Subject: Children's forearm prostheses, framework tender

Dear colleagues,

Our regional health service fits children who have an elbow but no hand. We want a left forearm prosthesis driven by the child's own elbow: bending it closes a five-digit hand, straightening it opens the hand again. It must never need charging. We expect 200 a year, each made to one child, at a fixed price for four years.

Take an eight-year-old. The sound arm is 190 mm from elbow to wrist and 330 mm to the fingertip; match the latter within 10 mm. The stump ends 100 mm in front of the elbow's axis and is 55 mm wide at the elbow. The upper arm is 56 mm across. So that a sleeve goes over it, nothing at the elbow or above may stand out sideways more than 55 mm from the arm's centre line. The whole may weigh 300 g.

Such a child gives 1.5 N m at the elbow with ease and 3 N m at most, which must break nothing. The hand has to hold 1 kg, also between thumb and index finger. Those two should meet before the elbow is bent 70°, and with a spoon held the elbow must still go on to 100°, to reach the mouth. The other hand turns the wrist at least 80° each way from thumb-up, and it stays put under 0.6 N m. A 22 mm handlebar must be gripped too.

Child or parent must be able to reset the grip with one hand and no tools. Any clinic should be able to renew worn parts with ordinary drivers. Expect rain, sweat and hand washing. ISO 22523 applies, including skin contact and trapped skin.

We aim at €1,200 per arm ex works. We know that you are a small workshop for made-to-measure prostheses, with no money for moulds for each child and two fitters who do all the assembly.

Kind regards,
Procurement, Children's Rehabilitation

---

**What an elbow can give**

The only power is the elbow: 1.5 N m with ease, through 100° or more. I turn it into pull by winding a cord round a drum at the elbow hinge. The drum's radius settles nearly everything else. The digits need 11.3 mm of cord before thumb and index finger meet. At 8 mm radius the drum draws 0.14 mm a degree, and they meet at 81°, too late. At 15 mm they meet early, but the 128 N that a thick thing takes costs 1.9 N m. I take 10.5 mm: 0.183 mm a degree, a pinch at 62°, and 128 × 10.5 = 1.3 N m. The drum then fits inside a 25 mm hinge boss.

At 3 N m the cord carries 3000 / 10.5 = 286 N, my worst case for the whole cord path. It pulls on the hinge about 4 mm outside the middle of the forearm's ear, a tilting moment of some 1.1 N m. A pin in a nylon bore would take that on its edges. Instead an M4 screw clamps each 5 mm ear between the 14 mm flanges of a steel post and a steel sleeve, and an acetal bush in the upper-arm arch runs on the sleeve. A lug on each strut of the arch meets shoulders in the ear at 0° and 110°.

**Letting the elbow go on**

With the cord tied straight to the hand, the elbow would lock as soon as the fingers held the spoon. Over 110° the drum draws 20.2 mm, so 8.9 mm must go somewhere. I put a relief in the forearm's nose, between the stump's end and the wrist. The main cord pulls a piston against a spring in a barrel, and the barrel pulls the hand by a second cord. The spring gives 5 N/mm and is fitted 13 mm short of its free length, so it holds 65 N before it yields, and an empty hand closes without it. At the elbow's stop a pinch has 65 + 5 × 8.9 = 110 N. The piston's stroke is 12.5 mm, at which the spring has 128 N; one of 8 N/mm, fitted at 52 N, would have 152 N there and ask 1.6 N m of the elbow. The wire is 1.8 mm and works at about 830 MPa at full stroke, so the spring must be shot-peened and its life tested. Its 10 working coils are solid only 1.9 mm further on.

The cord stretches and settles, and the child must correct that with one hand. A friction knob would slip: 286 N on a 7 mm winding radius is 2 N m. A pawl ratchet tightens easily but needs a second action to let off. I use a dial that is pushed in 1.8 mm against about 6 N and turns either way. Let go, 16 square slots in its spool engage the teeth of a steel plate, and square teeth don't cam out. One tooth is 2.7 mm of cord, or 15° of elbow. The dial is sunk in the arch, so its grip stands 49.5 mm from the arm's centre line. The plate drops into a slot from above, so a clinic can renew it without a new arch.

**Five digits on one pull**

If all the cords ended on one rigid bar, the first digit to touch would take the whole pull. So the second cord draws a slider in the palm, with a balancer on it. One loop from its short arm serves index finger and thumb, one from its long arm serves middle and ring fingers, and a stretchy nylon cord serves the little finger. In a pinch the outer fingers touch nothing and would bleed off the pull; a spur stops the balancer after 6° more, and the pinch loop gets everything. Each of its two strands then has 55 N. It passes at least 4.5 mm under the knuckle pin, and the pad is 26 mm away: 55 × 4.5 / 26 = 9.5 N, less a little for the return spring. Holding 1 kg with silicone at a friction of 0.8 needs 9.8 / (2 × 0.8) = 6.1 N.

Each hinge has to hold a torsion spring within a 6.4 mm slot. Printed cheeks 2 mm thick would leave no room for six turns of wire. A clevis of 1 mm stainless sheet leaves 3.9 mm inside. It turns on a 2 mm steel pin in a bronze sleeve, and its heels meet a steel pin as the open stop. The knuckle clevises are all alike, and so are those at the outer joints. A cushion under the knuckles fills the palm, so that a bar is gripped before the fingers reach their stops.

At the wrist the cord runs through the centre of an acetal spigot, so turning the hand doesn't change its length. The spigot's 25 mm flange keeps the hand on. A set screw bends a spring leaf 0.5 mm, which presses a two-padded aluminium shoe on that flange with 83 N. At a friction of 0.25 the pads give 2 × 62 × 0.25 × 12.5 = 0.39 N m. The shoe presses beside the bore, not within it, so the bore's two ends carry about 103 and 20 N and add 0.3 N m.

**No mould for a child who grows**

The forearm, socket and arch change with every child, so moulds are out at 200 a year and at this price. Powder-printed PA12 needs no tooling, and lets me build cord grooves, the relief's guide and the stops into pieces that are needed anyway. Layers leave holes rough, so bearing and pin holes are printed 0.3 mm a side small and reamed in jigs. The socket is shaped to a scan and stays unpainted. Only the silicone fingertip caps need moulds, three small split ones. Clevises, lock plate and leaf are laser-cut; pins, bushes, sleeves and spigot are turned. Screws are stock metric sizes from M2 to M4, with one tapping screw in the dial; the fixed pins are mostly stock grooved ones.

The cords are braided polyethylene, 1.2 mm to the slider and 0.8 mm in the loops. Beside the socket the main cord runs in a PTFE liner. Each digit's cord takes two turns round a pin in the fingertip and is clamped under an M2 screw beneath the cap, where it can be drawn up again.

The fitters build the relief and slide it into the forearm, build the digits on the bench, and pin them to the palm. They thread the cords, close the hand's back, and screw the wrist to the forearm. Then the forearm slides between the arch's struts, and posts, screws and caps close the hinges. Dial, socket and cuff come last. Three screws free the cuff for washing.

**Against the brief**

- Mass, 300 g: missed. My tally is about 330 g, of which forearm, socket and wrist ring are 127 g. Their walls and the hand's must lose 30 g, plus whatever the changes below add; how thin they may get under 3 N m has to be worked out.
- Elbow to fingertip: met, 190 + 69 + 66 = 325 mm with the fingers open.
- Stump and upper arm: met. The socket is 58 mm wide inside at the elbow and 107 mm deep; the cuff is adjustable and 55 mm across inside, and its 6 mm of foam yields the last millimetre.
- 55 mm sideways from the centre line: met, 49.5 mm.
- Pinch before 70°: met, 62° at the latest if the dial is set to the first tooth that leaves no slack. As a tooth is worth 15° of elbow, that setting can leave the fingers slightly bent in the straight arm.
- On to 100° with a spoon: met, 110°; a pinch takes 8.9 of the relief's 12.5 mm, or 11.6 with the dial a tooth tight. A thing so thick that it stops the slider in its first 5.8 mm bottoms the relief before 100°, unless the dial is let off first. That is the price of a short relief.
- 1 kg: missed where the pinch closes, else to be tested. At 62° the relief's 65 N gives 32.5 × 4.5 / 26 = 5.6 N at the pads before friction, short of 6.1 N. Its spring must be fitted at about 84 N, yet still end at 128 N; whether the barrel has room for one so soft has to be worked out. I expect about 8 N at the pads after friction, at the elbow's stop. With the elbow at a right angle the relief has yielded only 90 × 0.183 - 11.3 = 5.2 mm; its spring then gives 65 + 5 × 5.2 = 91 N, or 6.7 N at the pads. The grip is weakest where the pinch closes, so the test belongs there, with the new spring.
- 1.5 N m with ease: to be tested. A pinch takes 110 × 10.5 = 1.2 N m before friction in the cord's path; a thick thing that uses the relief's whole stroke takes (65 + 5 × 12.5) × 10.5 = 1.34 N m, which leaves 0.16 N m for that friction.
- 3 N m without damage: missed, for want of a margin. The balancer's spur and the slider's track may see about 40 MPa, close to what this nylon stands. Both must be made strong enough for twice that load. How thick they can get has to be worked out, as the cords run close by and a screw of the hand's back already cuts into the track's wall. Barrel, dial and the cords' ends have yet to be calculated at 286 N.
- Wrist: 90° each way, met. Holding 0.6 N m is to be tested; my sum gives 0.7, which hangs on the assumed friction, and the screw can bend the leaf to 0.75 mm.
- Handlebar: to be tested. The shut fist leaves about 13 mm, so 22 mm should be held firmly.
- Grip reset with one hand: met while the arm is straight, with a push of about 6 N.
- Service with ordinary drivers: missed in part. The cuff, the fingertip caps and the digits' cords need no more than a driver; the digits' hinges and the main cord's end in the relief are held by pressed pins, which need a punch. So do the elbow's posts and bushes and the slider's axle: posts and bushes must become a sliding fit, and the slider a built spare. Clinics get built digits as spares, but the pins that hold thumb, little finger and relief must become screws, the relief's with a smooth shank for the cord that hangs on it. Whether palm and thin-walled barrel have room for them is still open.
- Rain and washing: to be tested. There are no seals; stainless steel, nylon and open drainage have to do.
- ISO 22523: missed as to trapped skin, else to be tested. Between cuff pad and socket the gap falls below 4 mm at full bend, which needs a look for trapped skin. The pad must be cut back until none is caught; how far has to be tried at 110°. For skin contact, foam, webbing, silicone and socket still need proof to ISO 10993.
- €1,200: not costed. Printing without moulds, shared clevises and fingertips, and stock screws and pins serve it. Prints, bought parts and two fitters' hours for 200 arms a year must be added up, with four years' rises, before I can fix a price.

One weakness lies outside the brief. If a child leans on one outstretched fingertip with 50 N, the stop pin presses on the nylon with 36 MPa, but the ends of the knuckle pin, and the wires that hold the clevises in the palm, reach nearly 60 MPa, and those holes will stretch. Wider fingers would cure it and look wrong on a child, so the instructions warn against it. As a stumbling child can't heed that, steel bushes must line those holes, and I have yet to find how wide the knuckles' hollows let them be.

None of the changes that I call for is in the model that follows; all must be made before its release.

design.py (build123d, millimetres) builds the pieces and their assembly, and ends with product, the parts list, where each made piece names the folder of its shop programs. Its other words: bodies: what moves as one, the first standing still; joins: how the copies of a body hold; joints: a tree, each at 0 in the pose drawn; after: joints that move first; holds_by: the pair that keeps a setting, or hand, or load; stops: copies that meet at the end of a range; couples: gears, screws, belts and cables; followers: pushed along until they touch; springs: their two ends; cables: drawn only; order: each copy with the way it comes from, and how far; show: about six seconds of the product at work; stands: false if it is held, hung or bolted down; in_place: wound, tied or threaded where it sits; carries: the load of its use; yearly: how many are made in a year; spec: the ratings, loads, sizes and flows of such a product; turn: leaves its place by turning; tools: tool points with their payload. Part 1 of 3:

FILE: design.py
"""A child's left forearm prosthesis. Bending the elbow pulls a cord that closes five digits; springs open them."""
import math
from functools import cache

from build123d import *


# ---------------------------------------------------------------- axes
ELBOW_HEIGHT = 80.7
FOREARM = 190
FLEXION, WRIST_TURN = 80, 4  # from the straight arm, and from the thumb upward
ELBOW_RANGE, WRIST_RANGE = 110, 90
# How far the digits' hinges stand from their open stops: most of them, the index finger's two, the ring finger's two and the thumb's
BENT, INDEX_BENT, RING_BENT, THUMB_BENT = 36, (27, 47), (39, 48), 39
KNUCKLE_RANGE, MIDDLE_RANGE, THUMB_RANGE = 80, 75, 60
# In the pinch the index finger is a hook, with its middle joint on its stop, and its knuckle lays it on the pad of the thumb, which is
# on its stop too; so nothing rolls. The knuckle's lever is 26, so 110 N on the slider press with 9.5 N, or about 8 after the lips' friction.
PINCH_KNUCKLE = 51.5

# ---------------------------------------------------------------- arch: X to the front, Y outward, Z up the arm
BAND_X, BAND_INSIDE, BAND_LOW, BAND_TOP = -2.5, 35, 68.5, 96
# Rows are: station, two sides, two sides across those, fullness (2 is an ellipse), and the widest line if it is off centre.
ARCH_OUTSIDE = [(-15, -44, 44, -42, 42, 4), (11, -44, 44, -42, 42, 4), (19, -41.9, 41.9, -41, 41, 3.2), (40, -41.2, 41.2, -41, 39.5, 2.5),
                (68, -40, 40, -42, 37, 2), (98, -39, 39, -41.5, 36.3, 2)]
ARCH_INSIDE = [(-17, -37, 37, -38, 38, 4), (22, -37, 37, -38, 37, 3.2), (42, -36.4, 36.4, -37.5, 35, 2.5), (62, -35, 35, -37.5, 32.5, 2),
               (100, -35, 35, -37.5, 32.5, 2)]
STRUT_FRONT = {1: [(10.9, 20), (11.4, 38), (14.2, 52.5), (19, 61.3), (26, 66.6)],
               -1: [(6.5, 20), (0, 38), (0.3, 52), (8, 63), (22, 67.5)]}  # the inner strut bows back
STRUT_BACK = {1: [(-11.9, 19), (-10.8, 34), (-9.6, 48), (-11.3, 59), (-15.2, 68)],
              -1: [(-13, 19), (-15.2, 34), (-16.2, 48), (-16.6, 59), (-16.9, 68)]}
BAND_END, ARCH_EDGE = -17, 1.2
BAND_CREST, BAND_DROP = 4, 3.2  # from here the top edge falls toward the band's ends
BOSS_D, BOSS_IN, BOSS_OUT = 25, 37.1, 44
CAP_D, CAP_SEAT, CAP_TOP, CAP_RING_D = 21.5, 42.8, 44.6, 16
CAP_PLUG_D, CAP_PLUG = 15, 1.8
PRY_D, PRY_Y = 1.2, 40.9  # a needle through this hole wedges the cap's plug up

# Elbow hinge: one M4 screw clamps each ear between the flanges of a steel post and a steel sleeve, which take the cord's tilting moment
# on their faces. The strut's bush runs on the sleeve, and a washer keeps it there.
EAR_R, EAR_IN, EAR_OUT, EAR_ENTRY = 12, 31.5, 36.5, 169
EAR_BORE_D, POST_SEAT_D, POST_SEAT, POST_PILOT_D, POST_END = 8, 8.08, 4, 5.96, 39.9
POST_FLANGE_D, POST_FLANGE, POST_FLATS, POST_THREAD = 14, 0.9, 12, 4
JOURNAL_D, JOURNAL_BORE_D, JOURNAL_FLANGE, JOURNAL_END = 7.88, 6, 0.8, 40.3
ELBOW_WASHER = (4.3, 12, 1)  # ISO 7093 M4: bore, outside and thickness
STRUT_BORE_D, BUSH_D, BUSH_BORE_D, BUSH = 10, 10.08, 8, 2.9
BUSH_FLANGE_D, BUSH_FLANGE, BUSH_FLAT = 23, 0.5, 7.4  # the thrust flange also keeps the cord on its drum
STOP_R, STOP_WIDTH, STOP_FIRST, STOP_SWEEP = 8.4, 4.6, 85, 43  # a lug of each strut swings between two shoulders of its ear
DRUM_R, DRUM_Y, DRUM_GROOVE = 10.5, 38, 1.8  # the cord's centre line round the outer boss: 0.183 a degree, and 143 N for 1.5 N m
DRUM_MOUTH = 185  # the rim round that groove ends at this angle, clear of the cord's way to the straight forearm
KEEPERS = (0.33, 0.56)  # where two eyes hold the cord in the strut's groove, as parts of its way up

# Tension dial: pushed in with 6 N while the arm is straight, it turns either way. Let go, its spring lifts the spool's square teeth
# between those of a steel lock, which can't cam out under the cord's pull. One tooth is 2.7 of cord, or 15 degrees of the elbow.
DIAL_Z, DIAL_BOSS_D, DIAL_BOSS_TOP, DIAL_BLEND = 82, 24, 42.8, 1.2
KNOB_D, KNOB_UNDER, KNOB_SIDE, KNOB_DOME = 18, 42.5, 2.1, 4.1
GRIP_WIDTH, GRIP_RISE, GRIP_R, GRIP_BALL_D = 2.6, 1.9, 11.5, 4.8
KNOB_PEG_D, KNOB_PEG, KNOB_PEG_R = 2, 1.3, 3.3  # two pegs that turn the spool
DIAL_BOSS_IN, DIAL_FLOOR, DIAL_PUSH, DIAL_PLAY, DIAL_WALL = 30.7, 32.1, 1.8, 0.25, 1.6
LOCK_T, LOCK_WIDTH, LOCK_PLAY, LOCK_TEETH, LOCK_TOOTH, LOCK_TIP_R = 1.5, 21.6, 0.2, 16, 1.6, 7.9  # it drops into a slot of the band
LOCK_GAP, LOCK_HOOK_D = (-4.3, 7.2, 3.9), 2  # the sides and the top of the gap between its legs, and the hole by which it is drawn out
SPOOL_D, SPOOL_BARREL_D, SPOOL_BORE_D, SPOOL_GAP, SPOOL_WEB, SPOOL_SLOT, SPOOL_SLOT_R = 18.2, 12.8, 10.1, 4.8, 41, 2, 8
DEAD_TURNS, KNOT_R, KNOT_D, KNOT = 2, 5.6, 3.6, 2.1  # turns that always stay on the barrel, and the room for the knot behind them
KNOT_HOLE_D, KNOT_LEAN = 1.4, 25
DIAL_POST_D, DIAL_POST_ROOF = 7.9, 1.2  # the hollow post inside the spool
COLLAR_D, COLLAR, COLLAR_STEM_D, COLLAR_BORE_D, DIAL_SCREW = 5.4, 0.9, 3.8, 2.4, 9.5  # keeps the spool on its post
DIAL_SPRING_D, DIAL_SPRING_WIRE, DIAL_SPRING_FREE, DIAL_SPRING_COILS = 9.7, 0.7, 13, 3
DRIVER_D = 5  # holes across the arm from the dial's and the cuff's screws let a straight driver in

# Cuff and straps, about the band's centre: inside radius, thickness, lower edge, upper edge, first angle from the front, sweep
PAD = (27.5, 3, 50.7, 93, 186, 348)
PAD_SLOPE = 0.19  # the pad reaches lower in front
PAD_SCALLOP = (50, 74, 56)  # between two angles its edge rises to this height, 5 clear of the socket's wings
CUFF = (30.5, 3, 52.5, 94, 186, 348)
CUFF_NOTCH = (60, 52, 68.5)  # first angle, sweep and lower edge of the room for the dial
BINDING = (33.5, 3, 52.5, 57.5, 305, 110)  # the padded edge in front
CUFF_STRAP = (33.5, 1.5, 58, 94, 186, 220)
LOOP_PATCH = (33.5, 1.5, 56.5, 94, 80, 94)  # the cuff opens behind, between the strap and this patch
PATCH_NOTCH = (80, 38, 69)  # leaves a tab under the dial
# Angle and height of three ISO 7380 M3 screws that clamp the webbing's eyelets to the arch, so that arch and straps close a ring round
# the arm. Their heads lie deep in the foam; undone, they free the cuff for washing.
STRAP_SCREWS, PATCH_SCREWS = [(310, 88), (35, 88)], [(98, 63)]
EYELET_BORE_D, EYELET_D, EYELET_FLANGE_D, EYELET_FLANGE, EYELET = 3.2, 4, 8, 0.3, 1.5  # as set in the webbing
EYELET_HOLE_D = 3.7  # the eyelet stretches it
CUFF_SEAT_R, CUFF_SEAT, CUFF_HEAD_D = 34.7, 3.3, 6  # the flats on which they bear, the depth of the inserts' seats, and the heads' holes
BAND_POCKETS = [(34, 2.9, 72.5, 91, first, sweep) for first, sweep in ((-78, 18), (-40, 65), (45, 13))]  # lighten the band behind the cuff
STRAP_T, STRAP_LOW, STRAP_TOP = 1.2, 69, 85
STRAP_SEWN, STRAP_FOLD, STRAP_FOLD_R = 232, 122.5, 1.2  # the closing strap runs from its seam across the opening, and folds back to a pull loop
STRAP_TAIL = [(2, 0), (12, 25), (11, 0), (36.9, 16)]  # which comes down on itself

# ---------------------------------------------------------------- forearm: X to the hand, Y outward, Z to the thumb side
SHELL_WALL = 1.5
SHELL = [(-14, -38.5, 38.5, -31, 44, 2.5, -6), (2, -40, 40, -31.6, 44, 2.5, -7), (14, -39.7, 39.7, -31.8, 43, 2.5, -7),
         (28, -36.9, 36.9, -32, 38, 2.3, -5), (42, -34.6, 34.6, -32, 32.4, 2.25, -3), (55, -33, 33, -31.8, 30, 2.2, -1.5),
         (80, -30.3, 30.3, -31.3, 28.4, 2.05, -1.3), (105, -28, 28, -30, 27.7, 2, -1), (130, -26, 26, -27.9, 25.9, 2, -0.7),
         (152, -24.1, 24.1, -25, 23.9, 2, -0.3), (171.7, -22.2, 22.2, -22.2, 22.2, 2, 0)]
SHELL_MOUTH = [(-16, -31.5, 31.5, -29, 42, 2.5, -5), (14, -32.6, 32.2, -30, 41, 2.5, -5), (28, -34.6, 33.8, -30.2, 36.4, 2.3, -5)]
SHELL_TOP_EDGE = [(54, 40), (50, 28.5), (40, 21.6), (29, 17.3), (18, 14.3), (8, 12.6)]
SHELL_LOW_EDGE = [(1.5, -14.8), (14, -17.4), (22.5, -22), (26, -28.5), (25, -40)]
SHOULDER_ANGLE = 45
BULKHEAD = 169
MOUNT_X, MOUNT_TOP, MOUNT_LEAN, MOUNT_D, MOUNT_FOOT, MOUNT_BLEND = 138, 29.7, -2, 22, (24, 14.6), 4
MOUNT_RECESS_D, MOUNT_BORE_D, MOUNT_LEDGE, MOUNT_KEY = 16, 8, 3, (13, 3.5)  # bayonet for the attachments
MOUNT_STOP, MOUNT_RAMP = 2.2, 0.5  # depth of the stops at a quarter turn, and of the ramps behind which the key clicks in
WINDOW_X, WINDOW_ANGLE, WINDOW_SIZE = 97.5, 33, (14, 10.5)
SLOTS = [(73, 17, 5, 4.5), (99, 0, 9, 3)]  # place, angle from the top, length, width
SCOOP = (8, 27.4, 28.4)  # the first runs out toward the hand: length, and the heights of its floor
SCOOP_PAD = 1.2  # backs that floor inside the shell
SOCKET_SCREWS = [(62, 0, 29.3), (39, 155, 33.3), (39, -155, 33.3)]  # place, angle from the top, height of the head's seat
SOCKET_GRIP = 1.6  # shell under those ISO 7380 M3 heads
SOCKET_RIBS = (80, 88, 2.4)  # start, end and width of four ribs that steady the socket's nose
SOCKET_WALL = 1.8  # it is worn over a knitted stump sock, and open behind so that the arm can straighten
SOCKET = [(-46, -27, 27, -10, 76, 2.6, 22), (-30, -29.6, 29.6, -19, 80, 2.6, 16), (-15, -30.8, 30.8, -25, 80, 2.6, 12),
          (0, -31, 31, -27, 76, 2.5, 8), (15, -30.6, 30.6, -27.6, 63, 2.4, 4), (30, -29.3, 29.3, -27.6, 46, 2.25, 1),
          (45, -27.6, 27.6, -27.4, 32.7, 2.15, -1), (57, -26, 26, -27, 25.8, 2.1, -1), (72, -24, 24, -26, 24.3, 2, -1),
          (88, -20.5, 20.5, -23, 21.5, 2, -1), (98, -17.3, 17.3, -19.3, 17.7, 2, -1)]
SOCKET_END, SOCKET_VENT_D = 11, 10  # depth of its dome, and the hole in it
SOCKET_EDGE, SOCKET_NICK = 0.7, 8  # radii of its rim, and of the nick between wing and heel
SOCKET_FLARE = (2.8, 4.5)  # the wings stand off the upper arm by this much more, behind and in front
SOCKET_RIM = [(52, 42), (47, 32.3), (41, 31), (30, 34.6), (18, 39.5), (4, 44), (-11, 45), (-23.5, 41.7), (-33.3, 34.6), (-38.6, 25), (-37.8, 16.5), (-33.5, 11)]
RIM_SLOPE = 0.03  # the inner wing is the lower one
SOCKET_HEEL = [(-33.5, 11), (-31.5, 2), (-26.5, -6), (-19.5, -14), (-14, -30)]
LINER_D, LINER_BORE = 3, 2  # PTFE tube 3 x 2
LINER, LINER_SEAT = [(24, 34.6, -10), (42, 31, -9.4), (72, 26.7, -8)], 5  # from there it runs to a seat behind the relief's guide

# Relief, in the forearm's nose. The drum draws 20.2 of cord, and the pinch needs 11.3. The main cord pulls a piston against a preloaded
# spring in a barrel, and the barrel pulls the hand: once the digits hold, the elbow goes on to its stop while the pull rises from 65 to
# at most 128 N. For a thing so thick that it stops the slider within 7.7, the dial is let off; a light spring in the piston then keeps
# the main cord taut on its drum, by a bead.
RELIEF_AIM, RELIEF_LEAN, GUIDE_WALL, GUIDE_END, GUIDE_WINDOW = 179, 13, 1.2, 2, 11  # its axis meets the wrist's inside the spigot
BARREL_D, BARREL_BORE_D, BARREL_END, BARREL_PIN_D, BARREL_PIN_Z = 18, 14.6, 2.5, 4, 4  # the pin keeps the piston in and takes the hand's cord
BARREL_WAIST_D, BARREL_LAND, BARREL_RAMP = 17, 8, 1  # it slides on a land at each end, and is lightened between them
PISTON_D, PISTON_FLANGE, PISTON_NOTCH, PISTON_STROKE, CUP_D, CUP_BORE_D, CUP_END = 14.1, 2.5, 1, 12.5, 9.8, 7.2, 2
RELIEF_SPRING_D, RELIEF_SPRING_WIRE, RELIEF_SPRING, RELIEF_SPRING_FREE, RELIEF_SPRING_COILS = 14, 1.8, 36, 49, 10  # 5 N a mm
BEAD_D, BEAD_HEAD, BEAD_STEM_D, BEAD_STEM, BEAD_BORE_D, BEAD_BORE = 6.8, 5, 4.6, 8.5, 4.6, 4  # the main cord's knot lies in its bore
TAKE_UP_D, TAKE_UP_WIRE, TAKE_UP_FREE, TAKE_UP_COILS = 6.4, 0.4, 24, 9  # 0.6 to 1.8 N, less than the digits' springs
CORD_EXIT_D = 2.4  # through the ends of cup and barrel

# Wrist
RING_BACK, RING_BACK_D, RING_FRONT_D, RIBS, RIB_GROOVE, RIB_BAND = 172, 44.6, 39.4, 24, (1.2, 0.3), 1.6
WRIST_GAP = 1.2
RING_BORE_D, RING_COLLAR_D, RING_PCD, RING_ANGLES, RING_POCKET = 20, 25, 33, (60, 174, 306), (4.2, 12.5)
SPIGOT_D, SPIGOT_BORE_D, SPIGOT, SPIGOT_FLANGE_D, SPIGOT_FLANGE, SPIGOT_PCD = 19.93, 4.2, 16, 25, 3, 12
SPIGOT_BACK, SPIGOT_HOLE_D, SPIGOT_HEAD_D, SPIGOT_HEAD = 177, 3.2, 5.8, 3.2
# Wrist brake: a set screw on the inner side bends a steel leaf, which wedges the two pads of an aluminium shoe on the spigot's flange.
# The leaf gives 167 N a mm; bent 0.5 it presses with 83 N at 870 MPa, and pads and bore hold 0.7 N m at a friction of 0.25. The spigot's
# play adds 0.12 at most, and the shoe's back stops the leaf at 0.75, where it still springs back.
BRAKE_ANGLE, BRAKE_Z, BRAKE_LENGTH, BRAKE_WIDTH, BRAKE_SPAN = 240, 6.5, 22, 8, 20
SHOE_BACK, SHOE_RIDGE, SHOE_CORNER_R, SHOE_CLEAR, SHOE_PADS = 14.1, 0.75, 2.2, 0.3, (42, 54)  # its pads lie between these angles
LEAF_T, LEAF_BENT, BRAKE_SEAT, BRAKE_SCREW = 0.6, 0.5, 20.6, 5
WRIST_LUG_R, WRIST_LUG, WRIST_LUG_SWEEP, WRIST_LUG_REACH = 13.8, 3.4, 20, 3.3  # the palm's stop lug runs in an arc of the ring

# ---------------------------------------------------------------- hand: X to the fingers, Y to the little finger, Z to the back
HAND_WALL, SEAM = 1.8, 8  # the back comes off at this height
PALM = [(WRIST_GAP, -19.5, 19.5, -19.5, 19.5, 2, 0), (8, -19.8, 20.6, -19, 19, 2.1, 0.3), (16, -20.8, 22.8, -18, 18.6, 2.2, 1),
        (25, -22.6, 25.9, -16, 18.7, 2.3, 2.5), (35, -24.8, 29.3, -12, 19.3, 2.5, 5), (45, -27, 33.2, -7.5, 20.2, 2.7, 7),
        (54, -27.8, 36.4, -3.5, 20.9, 3, 9), (59.5, -27.2, 36, -1.5, 21, 3.2, 10), (63.5, -25.8, 34.4, 0.5, 20.4, 3.3, 10.7)]
PALM_NOSE = [(66.4, -24, 32.6, 3.6, 18.4, 3.3, 11.3), (67.6, -22.5, 31.5, 7.5, 15.2, 3.3, 11.6), (70, -21.5, 31, 9.3, 13.8, 3.3, 11.6),
             (76, -21, 30, 9.8, 13.4, 3.3, 11.6)]
TENDON, KNUCKLE_SWELL, SCALLOP, PALM_DROOP, SETBACK = 1, 1.4, 2.4, 3, 2
THENAR, THENAR_LEAN, THENAR_SIDE = 24, (0.2, -0.24, -0.95), 5.4  # how far the ball of the thumb stands out, and which way
WRIST_PLATE, KNUCKLE_BLOCK = 5.5, 51.5  # the palm is hollow between these
WRIST_HUB_D, WRIST_HUB = 19, 10
THENAR_ROOM = ((16, -40, -40), (35.5, -0.5, -2))  # it passes under the slider's track
# The cushion under the knuckles, against which the fist holds a thin handle; its rows run across the hand
CUSHION = [(-13, 45, 65, -12.5, 4, 2.8), (4, 44, 65.5, -13, 4, 2.8), (17, 42.5, 65, -13, 3, 2.8), (25, 41, 60, -12, 1, 2.6)]
CUSHION_END, CUSHION_ROOM = 6, ((48, -2.5, -10.2), (61, 17.5, -1.8))
CUSHION_SIDE = (53, -13)  # that room goes on in front of the thumb's tunnel, to this corner
DIMPLE, DIMPLE_R = (56.7, -30.2, 12.7), 3.5  # the hollow beside the first knuckle
BACK_SCREWS, BACK_SCREW_SEAT = [(12, -10), (48.4, 5.7)], -0.5  # ISO 4762 M2, from the palm's side

# Each finger: its clevis's first anchor (x, y, z), its link's length and half width, flare toward the thumb
FINGERS = {"index": ((60, -17.2, 9.8), 32, 6.7, 3.4), "middle": ((60, -2.8, 9.8), 32, 6.7, 0),
           "ring": ((60, 12.2, 9.8), 31, 6.9, 0), "little": ((54, 26.4, 5.5), 28.5, 6.1, 0)}
RISE = 15  # of the open fingers
ROOT_R, END_R, JOINT_GAP = 6.5, 5.1, 0.5  # barrels at the knuckle and at the middle joint
FINGER_CAP = [(2.2, -6, 6, -5.6, 5.9, 2.5), (9, -6.4, 6.4, -6.4, 6.1, 2.5), (15, -6, 6, -6.2, 5.7, 2.4), (20.5, -5.7, 5.7, -5.7, 5.2, 2.3),
              (26, -5.9, 5.9, -7.4, 4.1, 2.3), (30, -5.7, 5.7, -8.3, 2.9, 2.2)]
LITTLE_CAP = [(2.2, -5.7, 5.7, -5.5, 5.8, 2.5), (9, -6, 6, -6.1, 5.9, 2.5), (15, -5.9, 5.9, -6, 5.5, 2.4), (19, -5.4, 5.4, -5.6, 5.1, 2.3),
              (24, -5.6, 5.6, -6.6, 4.4, 2.3), (28, -5.3, 5.3, -7, 3.4, 2.2)]
THUMB_CAP = [(2.6, -7.5, 7.5, -6.4, 7, 2.5), (9, -8, 8, -7, 7.2, 2.5), (15, -7.7, 7.7, -7.1, 6.9, 2.6), (20, -7.6, 7.6, -6.1, 6.7, 2.7),
             (24, -7.6, 7.6, -4.8, 6.5, 2.8), (28, -7.3, 7.3, -3.4, 6.2, 2.7)]
FINGER_DOME, THUMB_DOME, CAP_NOTCH = 6.5, 6, 6
CAP_WALL, CAP_STRETCH = 0.9, 0.25
CAP_BEAD = (24.5, 2, 0.4)  # place, width and height of the bead that holds a cap in its tip's groove
THUMB_PIN, THUMB_OPEN, THUMB_ROLL, THUMB_YAW, THUMB_R = (56, -19.7, -44.3), 62, 4, 1.5, 6
THUMB_BASE = [(-33, -4.4, 4.4, -5.8, 4, 2.3), (-26, -5.8, 5.8, -6.7, 5.6, 2.3), (-12, -7.2, 8, -7.2, 6.8, 2.4), (-4, -7.8, 8.6, -6.6, 6.6, 2.6)]
THUMB_ANCHOR = (-28.5, 0.8)

# Digit hinge: a clevis of sheet with a sleeve and a torsion spring, on a pin through the link
SLOT_WIDTH, SLOT_END = 6.4, 4.7
CLEVIS_T, CLEVIS_BEND_R, CLEVIS_WIDTH, EYE_R, WEB_START = 1, 1, 5.9, 3.5, 3
KNUCKLE_CROWN, TIP_CROWN = 5.8, 4.2  # height of cheeks and web over the pin
# The open stop is a steel pin that is bedded in the link under the clevis's heels. With 50 N on a fingertip it bears on the nylon with
# 36 MPa. Each heel: its lever, its tilt, which lifts the pin clear of the cord, and the pin's length
KNUCKLE_HEEL, TIP_HEEL = (5.8, 17.5, 10), (4.5, 27.5, 8)
HEEL_OVER, HEEL_CLEAR, STOP_PIN_Y, STOP_RUN_OUT = 0.6, 0.4, 0.6, 0.5
SHANK, SHANK_LOW, TAIL_R, RELIEF = 12.5, -2.7, 2.2, 0.8
ANCHOR, ANCHOR_PITCH, ANCHOR_HOLE_D = 9.5, 6, 2.02  # two pins in reamed holes fix each clevis, clear of its slot's floor
TIP_PIN, LONG_PIN, PALM_PIN = 10, 12, 16
PIN_D, GROOVED_D = 2, 2.06
HINGE_PIN_D, HINGE_PIN, KNUCKLE_PIN, KNURL_D, KNURL = 1.97, 11, 12, 2.08, 2.3
ANCHOR_WIRE, ANCHOR_HEAD_D, ANCHOR_HEAD, ANCHOR_Y = 43, 3, 0.8, -24.1  # two headed wires hold three fingers
SLEEVE_HOLE_D, SLEEVE_D, SLEEVE_BORE_D, SLEEVE = 3, 3.05, 2.1, 6.1  # its ends keep the cheeks off the slot's walls
# The return spring gives 0.083 N mm a degree: 5.4 N mm open, against 3.4 of a finger's weight, and 12 N mm at 1045 MPa,
# half its strength, in a shut knuckle
WIRE, COIL_R, COIL_TURNS, COIL_PITCH, PRELOAD = 0.5, 3.1, 6, 0.52, 65
PINCH_PRELOAD = 100  # the index knuckle's spring is wound further, so that this finger curls before it comes down on the thumb
WEB_LEG, LINK_LEG, LEG_DIP = 7, 8.5, 13
ARBOR_D, ARBOR_BORE_D, ARBOR = 5, 3.2, 3.7  # centres the coil on the sleeve
# The cord passes under the pins, and leaves each piece over a lip of three times its diameter
KNUCKLE_CORD, MIDDLE_CORD, CORD_HOLE_D, CORD_WAY, LIP_R, FLARE_R = -4.5, -3.8, 1.6, 1.8, 2.4, 6
PALM_LIP, ROOT_LIP, END_LIP, TIP_LIP, THUMB_LIP = 8.2, 4.1, 3.8, 5.4, 8.3  # from the pin to each lip's nose
FLARE_START, FLARE_WIDTH = 14.5, 8.4  # the mouths inside the palm
# A digit's cord takes two turns round the second pin of its tip, which leave it a third of the pull; its tail is clamped under an
# ISO 4762 M2 screw beneath the cap, where it is drawn up again when it has settled
CORD_TURNS, CLAMP_X, CLAMP_Z, CLAMP_D, CLAMPED = 2, 21.6, 0.6, 4.3, 0.5

# Cords, and the slider in the palm on which they meet
MAIN_CORD, FINGER_CORD = 1.2, 0.8
SLIDER_Z, SLIDER_TRAVEL, SLIDER_DRAWN = 1, 13.5, 6.2  # the stroke covers the fingers' whole range
SLIDER_BACK, SLIDER_FRONT, SLIDER_WIDTH, SLIDER_LOW, SLIDER_TOP = 14.5, 5, 11, -4.7, 5.5  # from the axle
HORN_X, HORN_D, HORN_COLLAR_D, HORN_NECK = -10.8, 4.5, 7.3, 1.6  # the hand's cord is spliced round it
TRACK_WALL, TRACK_TOP = 2.4, -1.5  # a pinch pulls off centre, and skews the slider against these walls
THUMB_TURN = 25.5  # from the thumb's pin to the first bend of its cord
TUNNEL_D, TUNNEL_X, TUNNEL_BEND_R, TUNNEL_MOUTH = 2.4, 47.4, 3.2, 44  # brings the thumb's cord to the balancer from in front
AXLE_BORE_D, AXLE_D, AXLE_KNURL_D, AXLE_KNURL, AXLE_HEAD_D, AXLE_HEAD = 3, 2.95, 3.08, 2, 5, 0.8
BALANCER_WIDTH, BALANCER_T, BALANCER_BORE_D, BALANCER_HUB_D = 10.8, 4.4, 3.1, 7.2
PINCH_ARM, GRASP_ARM, LOOP_R = -9.5, 11, 3.4  # posts of two loops: index finger with thumb, and middle with ring finger
LITTLE_ARM, LITTLE_POST_D = 17.7, 2.4  # the little finger's cord is tied round this post
BALANCER_DRAWN = 8  # its turn from the open hand, since the thumb takes less cord than a finger
BALANCER_STOP, SPUR = 6, (12, 2, 7.5)  # this much further on a spur stops it, so that a pinch gets the whole pull; the spur's reach, tip and root
SPUR_R, SPUR_WEB = 4.5, 2  # the radius at its root, and the way that the web behind the hub leaves round each loop's post

ARCH = Pos(0, 0, ELBOW_HEIGHT) * Rot(0, 0, 180)
FORE = ARCH * Rot(0, 90 - FLEXION, 0)
WRIST = FORE * Rot(-90 - WRIST_TURN, 0, 0)
HAND = WRIST * Pos(FOREARM, 0, 0)
LEAD = 0.3  # chamfer at the mouth of a seat
PLAY = 0.3  # room at a printed face, more than its tolerance of 0.25
REAM_STOCK = 0.3  # a side, in every printed hole that is reamed
BOTTOM = (Align.CENTER, Align.CENTER, Align.MIN)


# ================================================================ tools of the drawing
def polar(radius, angle):
    return radius * math.cos(math.radians(angle)), radius * math.sin(math.radians(angle))


def at(frame, *point):
    return (frame * Pos(*point)).position


def way(frame, *direction):
    return (at(frame, *direction) - frame.position).normalized()


def facing(origin, z_dir, x_dir=None):
    return Plane(origin, x_dir=x_dir, z_dir=z_dir).location


def ramp(value, start, end):
    """Rises smoothly from 0 at start to 1 at end."""
    t = min(max((value - start) / (end - start), 0), 1)
    return t * t * (3 - 2 * t)


def even(rows, count):
    """Rows at even steps, on curves that pass through the given ones and never overshoot them."""
    steps = [math.hypot(b[0] - a[0], max(abs(v - u) for u, v in zip(a[1:5], b[1:5]))) for a, b in zip(rows, rows[1:])]
    rates = [[(v - u) / h for u, v in zip(a, b)] for a, b, h in zip(rows, rows[1:], steps)]
    slopes = [rates[0], *([2 * p * q / (p + q) if p * q > 0 else 0 for p, q in zip(a, b)] for a, b in zip(rates, rates[1:])), rates[-1]]
    out = []
    for i in range(count):
        s, k = i * sum(steps) / (count - 1), 0
        while k < len(steps) - 1 and s > steps[k]:
            s, k = s - steps[k], k + 1
        t, h = s / steps[k], steps[k]
        out.append([(1 + 2 * t) * (1 - t) ** 2 * a + t * (1 - t) ** 2 * h * p + t * t * (3 - 2 * t) * b + t * t * (t - 1) * h * q
                    for a, b, p, q in zip(rows[k], rows[k + 1], slopes[k], slopes[k + 1])])
    return out


def on_section(row, turn):
    """The point of a row's section at turn degrees from its bottom, toward +Y."""
    x, y0, y1, z0, z1, n = row[:6]
    mid = row[6] if len(row) > 6 else (z0 + z1) / 2
    up, side = polar(1, 180 - turn)
    r = (abs(side) ** n + abs(up) ** n) ** (-1 / n)
    return Vector(x, (y0 + y1) / 2 + (y1 - y0) / 2 * r * side, mid + (z1 - mid if up > 0 else mid - z0) * r * up)


def body(rows, sections=18, points=20, sculpt=lambda point, turn: point, seam=200):
    """A smooth solid along X through the rows; sculpt moves the points of its surface."""
    turns = [(seam + 360 * k / points) % 360 for k in range(points)]
    loops = [[sculpt(on_section(row, turn), turn) for turn in turns] for row in even(rows, sections)]
    return Solid.make_loft([Wire(Edge.make_spline(loop, periodic=True, parameters=list(range(points + 1)))) for loop in loops])


def inset(rows, wall):
    return [(r[0], r[1] + wall, r[2] - wall, r[3] + wall, r[4] - wall, *r[5:]) for r in rows]


def rounded(row, depth, taper=1, sink=0):
    """Rows that close an end over depth: a dome, or with less taper a barrel about Y."""
    x, y0, y1, z0, z1 = row[:5]
    y, z, out = (y0 + y1) / 2, (z0 + z1) / 2, []
    for angle in (25, 45, 65, 80):
        high, along = polar(1, angle)
        wide = 1 - taper * (1 - high)
        low = z - sink * along
        out.append((x + depth * along, y + (y0 - y) * wide, y + (y1 - y) * wide, low + (z0 - z) * high, low + (z1 - z) * high, *row[5:]))
    return out


def rod(start, end, d, mode=Mode.ADD):
    """A cylinder from one point to another, on the part being built."""
    start, end = Vector(start), Vector(end)
    add(Solid.make_cylinder(d / 2, (end - start).length, Plane(start, z_dir=end - start)), mode=mode)


def bore(start, end, d):
    rod(start, end, d, Mode.SUBTRACT)


def seat(mouth, end, d, stock=0):
    """A bore with a lead-in at its mouth; stock is left a side in the print, for the reamer."""
    r, along = d / 2, Vector(end) - Vector(mouth)
    profile = [(0, -LEAD), (r + 2 * LEAD, -LEAD), (r - stock, LEAD + stock), (r - stock, along.length), (0, along.length)]
    add(facing(mouth, along) * turned(profile), mode=Mode.SUBTRACT)


def block(low, high, mode=Mode.ADD, frame=Location()):
    """A box between two corners, on the part being built."""
    add(frame * Solid.make_box(*(Vector(high) - Vector(low)), Plane(low)), mode=mode)


def pocket(low, high, frame=Location()):
    block(low, high, Mode.SUBTRACT, frame)


def turned(profile):
    """A solid of revolution about Z, from (radius, z) corners."""
    with BuildPart() as part:
        with BuildSketch(Plane.XZ):
            Polygon(*profile, align=None)
        revolve(axis=Axis.Z)
    return part.part


def arc_slot(radius, first, sweep, width, depth):
    """A round-ended groove about Z, from z = 0 up."""
    with BuildPart() as groove:
        with BuildSketch():
            SlotArc(Edge.make_circle(radius, start_angle=first, end_angle=first + sweep), width)
        extrude(amount=depth, dir=(0, 0, 1))
    return groove.part


def wrap(radius, thickness, low, top, first, sweep):
    """A strip rolled about Z."""
    with BuildPart() as strip:
        with BuildSketch(Plane.XZ.rotated((0, 0, first))):
            Polygon((radius, low), (radius + thickness, low), (radius + thickness, top), (radius, top), align=None)
        revolve(axis=Axis.Z, revolution_arc=sweep)
    return strip.part


# ================================================================ arch, elbow hinges and dial
HINGE = {side: facing((0, 0, 0), (0, side, 0), (1, 0, 0)) for side in (1, -1)}
DIAL = Pos(0, 0, DIAL_Z) * HINGE[1]
SPOOL_R = (SPOOL_BARREL_D + MAIN_CORD) / 2
SPOOL_BACK = DIAL_FLOOR + DIAL_PUSH
SPOOL_GAP_IN = SPOOL_BACK + LOCK_T
SPOOL_Y = SPOOL_GAP_IN + MAIN_CORD / 2
CORD_LEAN = math.degrees(math.asin((SPOOL_R + DRUM_R) / DIAL_Z))
DIAL_POST_TOP = SPOOL_WEB - DIAL_PUSH - PLAY
COLLAR_BACK = DIAL_POST_TOP - DIAL_POST_ROOF - COLLAR
DIAL_SPRING = SPOOL_WEB - DIAL_FLOOR
KNOT_HOLE = [Vector(-KNOT_R, 0, KNOB_UNDER) + Vector(-math.tan(math.radians(KNOT_LEAN)), 0, -1) * depth for depth in (-1, 4.5)]
CUFF_SCREWS = STRAP_SCREWS + PATCH_SCREWS


def on_drum(angle):
    x, z = polar(DRUM_R, angle)
    return Vector(x, DRUM_Y, z)


def on_spool(angle):
    x, z = polar(SPOOL_R, angle)
    return Vector(x, SPOOL_Y, DIAL_Z + z)


def hinge_sector(side, radius, width, inner, outer, first, sweep):
    """A sector about the elbow's axis on one side, with its angles from +X toward +Z."""
    return HINGE[side] * wrap(radius, width, inner, outer, first if side < 0 else -first - sweep, sweep)


def arch_outline(side):
    """One strut with its half of the band, seen along the elbow's axis."""
    r, corner = BOSS_D / 2, (BAND_END, BAND_TOP - BAND_DROP)
    with BuildPart() as half:
        with BuildSketch(Plane.XZ) as outline:
            with BuildLine():
                CenterArc((0, 0), r, 170, 200)
                Spline(polar(r, 10), *STRUT_FRONT[side], (34, BAND_LOW), tangents=(polar(1, 100), (1, 0)))
                Polyline((34, BAND_LOW), (45, BAND_LOW), (45, BAND_TOP), (BAND_CREST, BAND_TOP))
                TangentArc((BAND_CREST, BAND_TOP), corner, tangent=(-1, 0))
                Line(corner, (BAND_END, 78))
                Spline(polar(r, 170), *STRUT_BACK[side], (BAND_END, 78), tangents=(polar(1, 80), (0, 1)))
            make_face()
            fillet(outline.vertices().sort_by_distance(corner)[0], 3)
        extrude(amount=50, dir=(0, side, 0))
    return half.part


def on_band(radius, angle, z):
    """A point at an angle from the front of the band, about its centre."""
    return Vector(*polar(radius, angle), z)


def across_arm(screws):
    """Where a driver for these screws of the cuff comes in."""
    return [(angle + 180, z) for angle, z in screws]


@cache
def make_arch(stock=0):
    upright = facing((0, 0, 0), (1, 0, 0), (0, 0, 1))
    with BuildPart() as arch:
        add(upright * body(ARCH_OUTSIDE, 22, 32, seam=0))
        add(upright * body(ARCH_INSIDE, 14, 32, seam=0), mode=Mode.SUBTRACT)
        add(arch_outline(1) + arch_outline(-1), mode=Mode.INTERSECT)
        skin = arch.faces().sort_by(SortBy.AREA)[-1]
        fillet(skin.edges(), ARCH_EDGE)
        for side, hinge in HINGE.items():
            pocket((-20, -23, 30), (20, 23, BOSS_IN), hinge)
            add(hinge * turned([(0, 36), (STRUT_BORE_D / 2 + 1.4, 36), (STRUT_BORE_D / 2 - stock, BOSS_IN + LEAD + stock),
                                (STRUT_BORE_D / 2 - stock, BOSS_IN + BUSH), (CAP_PLUG_D / 2, BOSS_IN + BUSH), (CAP_PLUG_D / 2, CAP_SEAT),
                                (CAP_D / 2 + 0.25, CAP_SEAT), (CAP_D / 2 + 0.25, 46), (0, 46)]), mode=Mode.SUBTRACT)
            add(hinge_sector(side, STOP_R, STOP_WIDTH, EAR_IN + PLAY, BOSS_IN + 1, STOP_FIRST, STOP_SWEEP))
            bore((BOSS_D / 2 + 1, side * PRY_Y, 0), (CAP_PLUG_D / 2 - 1, side * PRY_Y, 0), PRY_D)
        for sizes in BAND_POCKETS:
            add(Pos(BAND_X, 0, 0) * wrap(*sizes), mode=Mode.SUBTRACT)
        for angle, z in CUFF_SCREWS:  # flats for the eyelets, with blind seats for M3 heat-set inserts
            flat, floor = (on_band(CUFF_SEAT_R + depth, angle, z) + Vector(BAND_X, 0, 0) for depth in (0, CUFF_SEAT))
            rod(flat, (flat + floor) / 2, EYELET_FLANGE_D + 1)
            seat(flat, floor, 4)
        for angle, z in across_arm(PATCH_SCREWS):
            bore(*[on_band(BAND_INSIDE + depth, angle, z) + Vector(BAND_X, 0, 0) for depth in (-2, 8)], DRIVER_D)
        bore(at(DIAL, 0, 0, -30), at(DIAL, 0, 0, -45), DRIVER_D)
        # Dial boss, blended into the band
        r = DIAL_BOSS_D / 2
        with BuildSketch(Plane(DIAL * Plane.XZ.location)):
            with BuildLine():
                Polyline((0, DIAL_BOSS_TOP), (0, 35.8), (r, 35.8), (r - 0.2, DIAL_BOSS_TOP - 1.2))
                TangentArc((r - 0.2, DIAL_BOSS_TOP - 1.2), (r - 1.4, DIAL_BOSS_TOP), tangent=(-0.2, 5.8))
                Line((r - 1.4, DIAL_BOSS_TOP), (0, DIAL_BOSS_TOP))
            make_face()
        revolve(axis=Axis((0, 0, DIAL_Z), (0, 1, 0)))
        fillet([edge for edge in arch.edges(Select.NEW) if edge.geom_type != GeomType.CIRCLE and edge.center().Y > 36.5], DIAL_BLEND)
        # Behind it a pad holds the spool's chamber, the lock's slot, which is open at the top, and the spool's post
        chamber, slot = SPOOL_D / 2 + DIAL_PLAY, LOCK_WIDTH / 2 + LOCK_PLAY
        with BuildSketch(Plane(DIAL).offset(DIAL_BOSS_IN)):
            RectangleRounded(2 * (slot + DIAL_WALL), 2 * (slot + DIAL_WALL), 3)
        extrude(amount=BAND_INSIDE + 0.4 - DIAL_BOSS_IN)
        add(DIAL * turned([(0, DIAL_FLOOR), (chamber, DIAL_FLOOR), (chamber, DIAL_BOSS_TOP - LEAD), (chamber + 2 * LEAD, DIAL_BOSS_TOP + LEAD),
                           (0, DIAL_BOSS_TOP + LEAD)]), mode=Mode.SUBTRACT)
        pocket((-slot, -20, SPOOL_BACK), (slot, LOCK_WIDTH / 2, SPOOL_GAP_IN + PLAY), DIAL)
        post = DIAL_POST_D / 2
        add(DIAL * turned([(0, DIAL_FLOOR), (post, DIAL_FLOOR), (post, DIAL_POST_TOP - LEAD), (post - LEAD, DIAL_POST_TOP), (0, DIAL_POST_TOP)]))
        seat(at(DIAL, 0, 0, DIAL_BOSS_IN), at(DIAL, 0, 0, COLLAR_BACK + COLLAR), COLLAR_D + 2 * DIAL_PLAY)
        bore(at(DIAL, 0, 0, COLLAR_BACK), at(DIAL, 0, 0, SPOOL_WEB), COLLAR_STEM_D + 2 * PLAY)
        # The cord runs down a groove in the outer strut and round a drum in its boss
        with BuildSketch(Plane.XZ.offset(-30)):
            with BuildLine():
                Polyline(polar(DRUM_R - MAIN_CORD / 2, 180 - CORD_LEAN), polar(DRUM_R + 1, 180 - CORD_LEAN))
                CenterArc((0, 0), DRUM_R + 1, 180 - CORD_LEAN, DRUM_MOUTH - 180 + CORD_LEAN)
                Line(polar(DRUM_R + 1, DRUM_MOUTH), polar(14, DRUM_MOUTH))
                CenterArc((0, 0), 14, DRUM_MOUTH, 340 - DRUM_MOUTH)
                Line(polar(14, 340), polar(DRUM_R - MAIN_CORD / 2, 340))
                CenterArc((0, 0), DRUM_R - MAIN_CORD / 2, 180 - CORD_LEAN, 160 + CORD_LEAN)
            make_face()
        extrude(amount=BOSS_IN + DRUM_GROOVE - 30, dir=(0, 1, 0), mode=Mode.SUBTRACT)
        low, high = on_drum(180 - CORD_LEAN), on_spool(-CORD_LEAN)
        run = high - low
        groove = Plane(low, x_dir=run, z_dir=run.cross(Vector(0, 1, 0))).location
        pocket((-1, -8, -0.9), (run.length - 13, 0.95, 0.9), groove)
        pocket((run.length - 14, -MAIN_CORD / 2 - DIAL_PUSH, -0.9), (run.length - 3, 1.2, 0.9), groove)  # through the wall of the dial's boss
        for part in KEEPERS:
            rod(low + run * (part - 0.02), low + run * (part + 0.02), 4.6)
            bore(low + run * (part - 0.03), low + run * (part + 0.03), 2.2)
    return arch.part


def make_pivot_cap():
    r, top = CAP_D / 2, CAP_TOP - CAP_SEAT
    plug, inside = CAP_PLUG_D / 2 - 0.15, ELBOW_WASHER[1] / 2 + PLAY
    with BuildPart() as cap:
        add(turned([(0, 0.9), (4, 0.9), (5, -0.2), (inside, -0.2), (inside, -CAP_PLUG), (plug - 0.2, -CAP_PLUG), (plug, 0.5 - CAP_PLUG), (plug, 0),
                    (r, 0), (r, top), (0, top)]))
        fillet(cap.edges().sort_by(Axis.Z)[-1], 0.6)
        with Locations((0, 0, top + 0.15)):
            Torus(CAP_RING_D / 2, 0.5, mode=Mode.SUBTRACT)
    return cap.part


def make_elbow_post():
    end = POST_END - EAR_IN
    with BuildPart() as post:
        add(turned([(POST_THREAD / 2, 0), (POST_FLANGE_D / 2, 0), (POST_FLANGE_D / 2, POST_FLANGE), (POST_SEAT_D / 2, POST_FLANGE),
                    (POST_SEAT_D / 2, POST_SEAT - LEAD), (POST_SEAT_D / 2 - LEAD, POST_SEAT), (POST_PILOT_D / 2, POST_SEAT),
                    (POST_PILOT_D / 2, end - 0.3), (POST_PILOT_D / 2 - 0.3, end), (POST_THREAD / 2, end)]))
        Box(POST_FLANGE_D + 2, POST_FLATS, 3 * end, mode=Mode.INTERSECT)
    return post.part


def make_elbow_sleeve():
    r, inside, end = JOURNAL_D / 2, JOURNAL_BORE_D / 2, JOURNAL_END - EAR_OUT + JOURNAL_FLANGE
    return turned([(inside, LEAD), (inside + LEAD, 0), (POST_FLANGE_D / 2, 0), (POST_FLANGE_D / 2, JOURNAL_FLANGE), (r, JOURNAL_FLANGE),
                   (r, end - 0.2), (r - 0.2, end), (inside, end)])


def make_elbow_bush():
    r, inside = BUSH_D / 2, BUSH_BORE_D / 2
    with BuildPart() as bush:
        add(turned([(inside, LEAD - BUSH_FLANGE), (inside + LEAD, -BUSH_FLANGE), (BUSH_FLANGE_D / 2, -BUSH_FLANGE), (BUSH_FLANGE_D / 2, 0), (r, 0),
                    (r, BUSH - LEAD), (r - LEAD, BUSH), (inside, BUSH)]))
        split(bisect_by=Plane.YZ.offset(BUSH_FLAT), keep=Keep.BOTTOM)  # clears the stop lug
    return bush.part

def make_dial_knob():
    r, crest = KNOB_D / 2, KNOB_DOME + GRIP_RISE
    with BuildPart() as bar:  # the rim of a wheel, which sinks into the dome at both ends
        with BuildSketch(Plane.XZ) as rim:
            Polygon((0.3, crest), (-0.3, crest), (-GRIP_WIDTH, KNOB_DOME - 2.5), (GRIP_WIDTH, KNOB_DOME - 2.5), align=None)
            fillet(rim.vertices().group_by(Axis.Y)[-1], 0.4)
        revolve(axis=Axis((0, 0, crest - GRIP_R), (1, 0, 0)))
        add(turned([(0, KNOB_SIDE), (r - 0.7, KNOB_SIDE), (r - 0.7, crest + 1), (0, crest + 1)]), mode=Mode.INTERSECT)
    with BuildPart() as knob:
        with BuildSketch(Plane.XZ):
            with BuildLine():
                Polyline((0, KNOB_DOME), (0, 0), (r - LEAD, 0), (r, LEAD), (r, KNOB_SIDE - 0.5))
                Spline((r, KNOB_SIDE - 0.5), (r - 1.3, KNOB_SIDE + 0.9), (r / 2, KNOB_DOME - 0.25), (0, KNOB_DOME), tangents=((0, 1), (-1, 0)))
            make_face()
        revolve(axis=Axis.Z)
        add(bar.part)
        with Locations((0, 0, KNOB_DOME + 0.5)):
            Sphere(GRIP_BALL_D / 2, rotation=(90, 0, 0))
        # Pegs for the spool, room for the cord's knot, and the pilot for a 2.2 tapping screw
        for y in (KNOB_PEG_R, -KNOB_PEG_R):
            rod((0, y, -KNOB_PEG), (0, y, 0.5), KNOB_PEG_D)
        bore((-KNOT_R, 0, 0), (-KNOT_R, 0, KNOT), KNOT_D)
        seat((0, 0, 0), (0, 0, KNOB_DOME + 0.7), 1.75)
    return knob.part


def make_spool():
    """The cord is knotted behind a hole through barrel and flange; its dead turns leave a quarter of the pull to that knot."""
    r, barrel, inside, gap_out = SPOOL_D / 2, SPOOL_BARREL_D / 2, SPOOL_BORE_D / 2, SPOOL_GAP_IN + SPOOL_GAP
    with BuildPart() as spool:
        add(turned([(inside + LEAD, SPOOL_BACK), (r - LEAD, SPOOL_BACK), (r, SPOOL_BACK + LEAD), (r, SPOOL_GAP_IN), (barrel, SPOOL_GAP_IN),
                    (barrel, gap_out), (r, gap_out), (r, KNOB_UNDER), (COLLAR_BORE_D / 2, KNOB_UNDER), (COLLAR_BORE_D / 2, SPOOL_WEB),
                    (inside, SPOOL_WEB), (inside, SPOOL_BACK + LEAD)]))
        with BuildSketch(Plane.XY.offset(SPOOL_BACK)):
            with PolarLocations(r, LOCK_TEETH):
                SlotCenterToCenter(2 * (r - SPOOL_SLOT_R), SPOOL_SLOT)
        extrude(amount=LOCK_T, mode=Mode.SUBTRACT)
        for y in (KNOB_PEG_R, -KNOB_PEG_R):
            bore((0, y, SPOOL_WEB), (0, y, KNOB_UNDER), KNOB_PEG_D + 0.4)
        bore(*KNOT_HOLE, KNOT_HOLE_D)
    return spool.part


def make_dial_lock():
    """A plate with teeth on its inside, which stands on two legs astride the post and the cord. The spool keeps it in its slot."""
    root, corner, (back, front, top) = SPOOL_D / 2 + DIAL_PLAY, LOCK_WIDTH / 2 - LOCK_HOOK_D - 0.4, LOCK_GAP
    with BuildPart() as lock:
        with BuildSketch():
            RectangleRounded(LOCK_WIDTH, LOCK_WIDTH, 1)
            Circle(root, mode=Mode.SUBTRACT)
            with PolarLocations(LOCK_TIP_R, LOCK_TEETH):
                Rectangle(root - LOCK_TIP_R + 0.3, LOCK_TOOTH, align=(Align.MIN, Align.CENTER))
            with Locations((back, top)):
                Rectangle(front - back, LOCK_WIDTH, align=Align.MIN, mode=Mode.SUBTRACT)
            with Locations((-corner, -corner)):
                Circle(LOCK_HOOK_D / 2, mode=Mode.SUBTRACT)
        extrude(amount=LOCK_T)
    return lock.part


def make_dial_collar():
    inside, stem, end = COLLAR_BORE_D / 2, COLLAR_STEM_D / 2, SPOOL_WEB - COLLAR_BACK
    return turned([(inside, 0), (COLLAR_D / 2, 0), (COLLAR_D / 2, COLLAR), (stem, COLLAR), (stem, end - LEAD), (stem - 0.15, end), (inside, end)])


def coil_spring(d, wire, length):
    with BuildPart() as spring:
        Cylinder(d / 2, length, align=BOTTOM)
        Cylinder(d / 2 - wire, length, align=BOTTOM, mode=Mode.SUBTRACT)
    return spring.part


def make_dial_spring():
    return coil_spring(DIAL_SPRING_D, DIAL_SPRING_WIRE, DIAL_SPRING)


def cuff_holes(screws, d, drivers):
    """Angle, height and diameter of a layer's holes: one of d at each of the screws, and one across the arm from each of the drivers'."""
    return [(*place, d) for place in screws] + [(*place, DRIVER_D) for place in across_arm(drivers)]


FOAM_HOLES = cuff_holes(CUFF_SCREWS, CUFF_HEAD_D, CUFF_SCREWS)
STRAP_HOLES = cuff_holes(STRAP_SCREWS, EYELET_HOLE_D, CUFF_SCREWS[1:])
PATCH_HOLES = cuff_holes(PATCH_SCREWS, EYELET_HOLE_D, CUFF_SCREWS[:1])


def cuff_layer(sizes, holes=(), notch=None):
    """A strip round the arm, with its holes and a notch in its upper edge."""
    radius, thickness, _, top = sizes[:4]
    with BuildPart() as layer:
        add(wrap(*sizes))
        if notch:
            first, sweep, low = notch
            add(wrap(radius - 1, thickness + 2, low, top + 1, first, sweep), mode=Mode.SUBTRACT)
        for angle, z, d in holes:
            bore(on_band(radius - 2, angle, z), on_band(radius + thickness + 1, angle, z), d)
    return layer.part


def pad_edge(angle):
    """The height of the pad's lower edge."""
    (radius, thickness, low), (start, end, high) = PAD[:3], PAD_SCALLOP
    sloped = low - PAD_SLOPE * polar(radius + thickness / 2, angle)[0]
    return sloped + (high - sloped) * ramp(abs((angle + 180) % 360 - 180), start, end)


def make_cuff_pad():
    radius, thickness, low, top, first, sweep = PAD
    angles = range(first - 3, first + sweep + 4, 6)
    edges = [Edge.make_spline([on_band(r, angle, pad_edge(angle)) for angle in angles], parameters=list(angles)) for r in (radius - 1, radius + thickness + 1)]
    with BuildPart() as pad:
        add(cuff_layer((radius, thickness, low - 10, top, first, sweep), FOAM_HOLES))
        extrude(Face.make_surface_from_curves(*edges), amount=20, dir=(0, 0, -1), mode=Mode.SUBTRACT)
    return pad.part


def make_cuff():
    return cuff_layer(CUFF, FOAM_HOLES, CUFF_NOTCH)


def make_cuff_binding():
    return cuff_layer(BINDING)


def make_cuff_strap():
    return cuff_layer(CUFF_STRAP, STRAP_HOLES)


def make_loop_patch():
    return cuff_layer(LOOP_PATCH, PATCH_HOLES, PATCH_NOTCH)


# The closing strap's centre line from its seam: (radius, angle) of each arc, left turns positive, or (length, 0)
STRAP_PATH = [(BAND_INSIDE + STRAP_T / 2, STRAP_FOLD - STRAP_SEWN), (1.5, 0), (STRAP_FOLD_R + STRAP_T / 2, 180), *STRAP_TAIL]


def make_closing_strap():
    with BuildPart() as strap:
        with BuildLine(mode=Mode.PRIVATE) as centre:
            point, heading = Vector(*polar(STRAP_PATH[0][0], STRAP_SEWN)), Vector(*polar(1, STRAP_SEWN - 90))
            for size, angle in STRAP_PATH:
                edge = JernArc(point, heading, size, angle) if angle else Line(point, point + heading * size)
                point, heading = edge @ 1, edge % 1
        with BuildSketch(Plane.XY.offset(STRAP_LOW)):
            trace(centre.edges(), STRAP_T)
        extrude(amount=STRAP_TOP - STRAP_LOW, dir=(0, 0, 1))
    return strap.part


# ================================================================ forearm, socket and wrist
AXIAL = facing((0, 0, 0), (1, 0, 0), (0, 1, 0))  # turned pieces of the wrist have their Z along the forearm
RING_SCREWS = [polar(RING_PCD / 2, angle) for angle in RING_ANGLES]  # a long straight driver reaches them, past the relief's guide
SPIGOT_SCREWS = [polar(SPIGOT_PCD / 2, angle) for angle in (0, 120, 240)]
SOCKET_SEATS = [Pos(x, 0, 0) * Rot(-angle, 0, 0) * Pos(0, 0, head) for x, angle, head in SOCKET_SCREWS]
BRAKE = Rot(0, 0, BRAKE_ANGLE) * Pos(0, 0, BRAKE_Z)  # in the wrist ring, with X outward along the set screw
SHOE_TOE = polar(SPIGOT_FLANGE_D / 2, SHOE_PADS[1])[0]
LEAF_X = SHOE_BACK + SHOE_RIDGE - LEAF_BENT
BRAKE_ROOM = SHOE_BACK + SHOE_RIDGE + LEAF_T + PLAY
# The relief's frame has Z along the cord toward the elbow and X upright. At its origin the barrel's rim meets the spigot, and the hand is open.
RELIEF_START = (RELIEF_AIM - SPIGOT_BACK + polar(BARREL_D / 2, RELIEF_LEAN)[1]) / polar(1, RELIEF_LEAN)[0]
GUIDE = facing((RELIEF_AIM, 0, 0), (*polar(1, 180 - RELIEF_LEAN), 0), (0, 0, 1)) * Pos(0, 0, RELIEF_START)
PISTON_Z = BARREL_PIN_Z + BARREL_PIN_D / 2 - PISTON_NOTCH
BARREL = PISTON_Z + PISTON_FLANGE + RELIEF_SPRING + BARREL_END
PISTON = PISTON_FLANGE + RELIEF_SPRING - PISTON_STROKE
BEAD_Z = PISTON - CUP_END - BEAD_STEM - BEAD_HEAD
GUIDE_FLOOR = BARREL + SLIDER_TRAVEL


@cache
def liner_path():
    entry, ahead = (Vector(LINER[1]) - Vector(LINER[0])).normalized(), way(GUIDE, 0, 0, -1)
    mouth, end = (at(GUIDE, 0, 0, GUIDE_FLOOR + GUIDE_END + length) for length in (LINER_SEAT, 0))
    return Wire([Edge.make_line(LINER[0], LINER[1]), Edge.make_spline([*map(Vector, LINER[1:]), mouth], [entry, ahead]), Edge.make_line(mouth, end)])


def relief_guide():
    """A tube with two windows, which reaches back from the bulkhead and is tied to the outer wall; the liner's seat is on its end."""
    r, end = BARREL_D / 2 + PLAY + GUIDE_WALL, GUIDE_FLOOR + GUIDE_END
    with BuildPart() as guide:
        add(turned([(0, 0), (r, 0), (r, end - 1), (r - 1, end), (LINER_D / 2 + 1.4, end), (LINER_D / 2 + 1.4, end + LINER_SEAT), (0, end + LINER_SEAT)]))
        block((-GUIDE_WALL / 2, 0, GUIDE_FLOOR / 2), (GUIDE_WALL / 2, 2 * r, end - 1.5))
        pocket((-r, -GUIDE_WINDOW / 2, 13), (r, GUIDE_WINDOW / 2, GUIDE_FLOOR - 2))
    return guide.part


def bayonet_catches():
    """The stops and ramps under the mount's ledge."""
    half, reach = MOUNT_KEY[1] / 2, MOUNT_KEY[0] / 2 + 1
    with BuildPart() as catches:
        with BuildSketch(Plane.XZ.offset(half + 0.1)):
            Polygon((half - 0.2, 0.2), (half + 0.5, -MOUNT_RAMP), (half + 1.1, -MOUNT_RAMP), (reach - 1.5, 0.2), align=None)
        extrude(amount=reach, dir=(0, -1, 0))
        block((half, half + 0.1, -MOUNT_STOP), (reach, reach, 0.2))
        add(Rot(0, 0, 180) * catches.part)
        add(turned([(MOUNT_BORE_D / 2 + 0.1, -5), (reach, -5), (reach, 1), (MOUNT_BORE_D / 2 + 0.1, 1)]), mode=Mode.INTERSECT)
    return catches.part
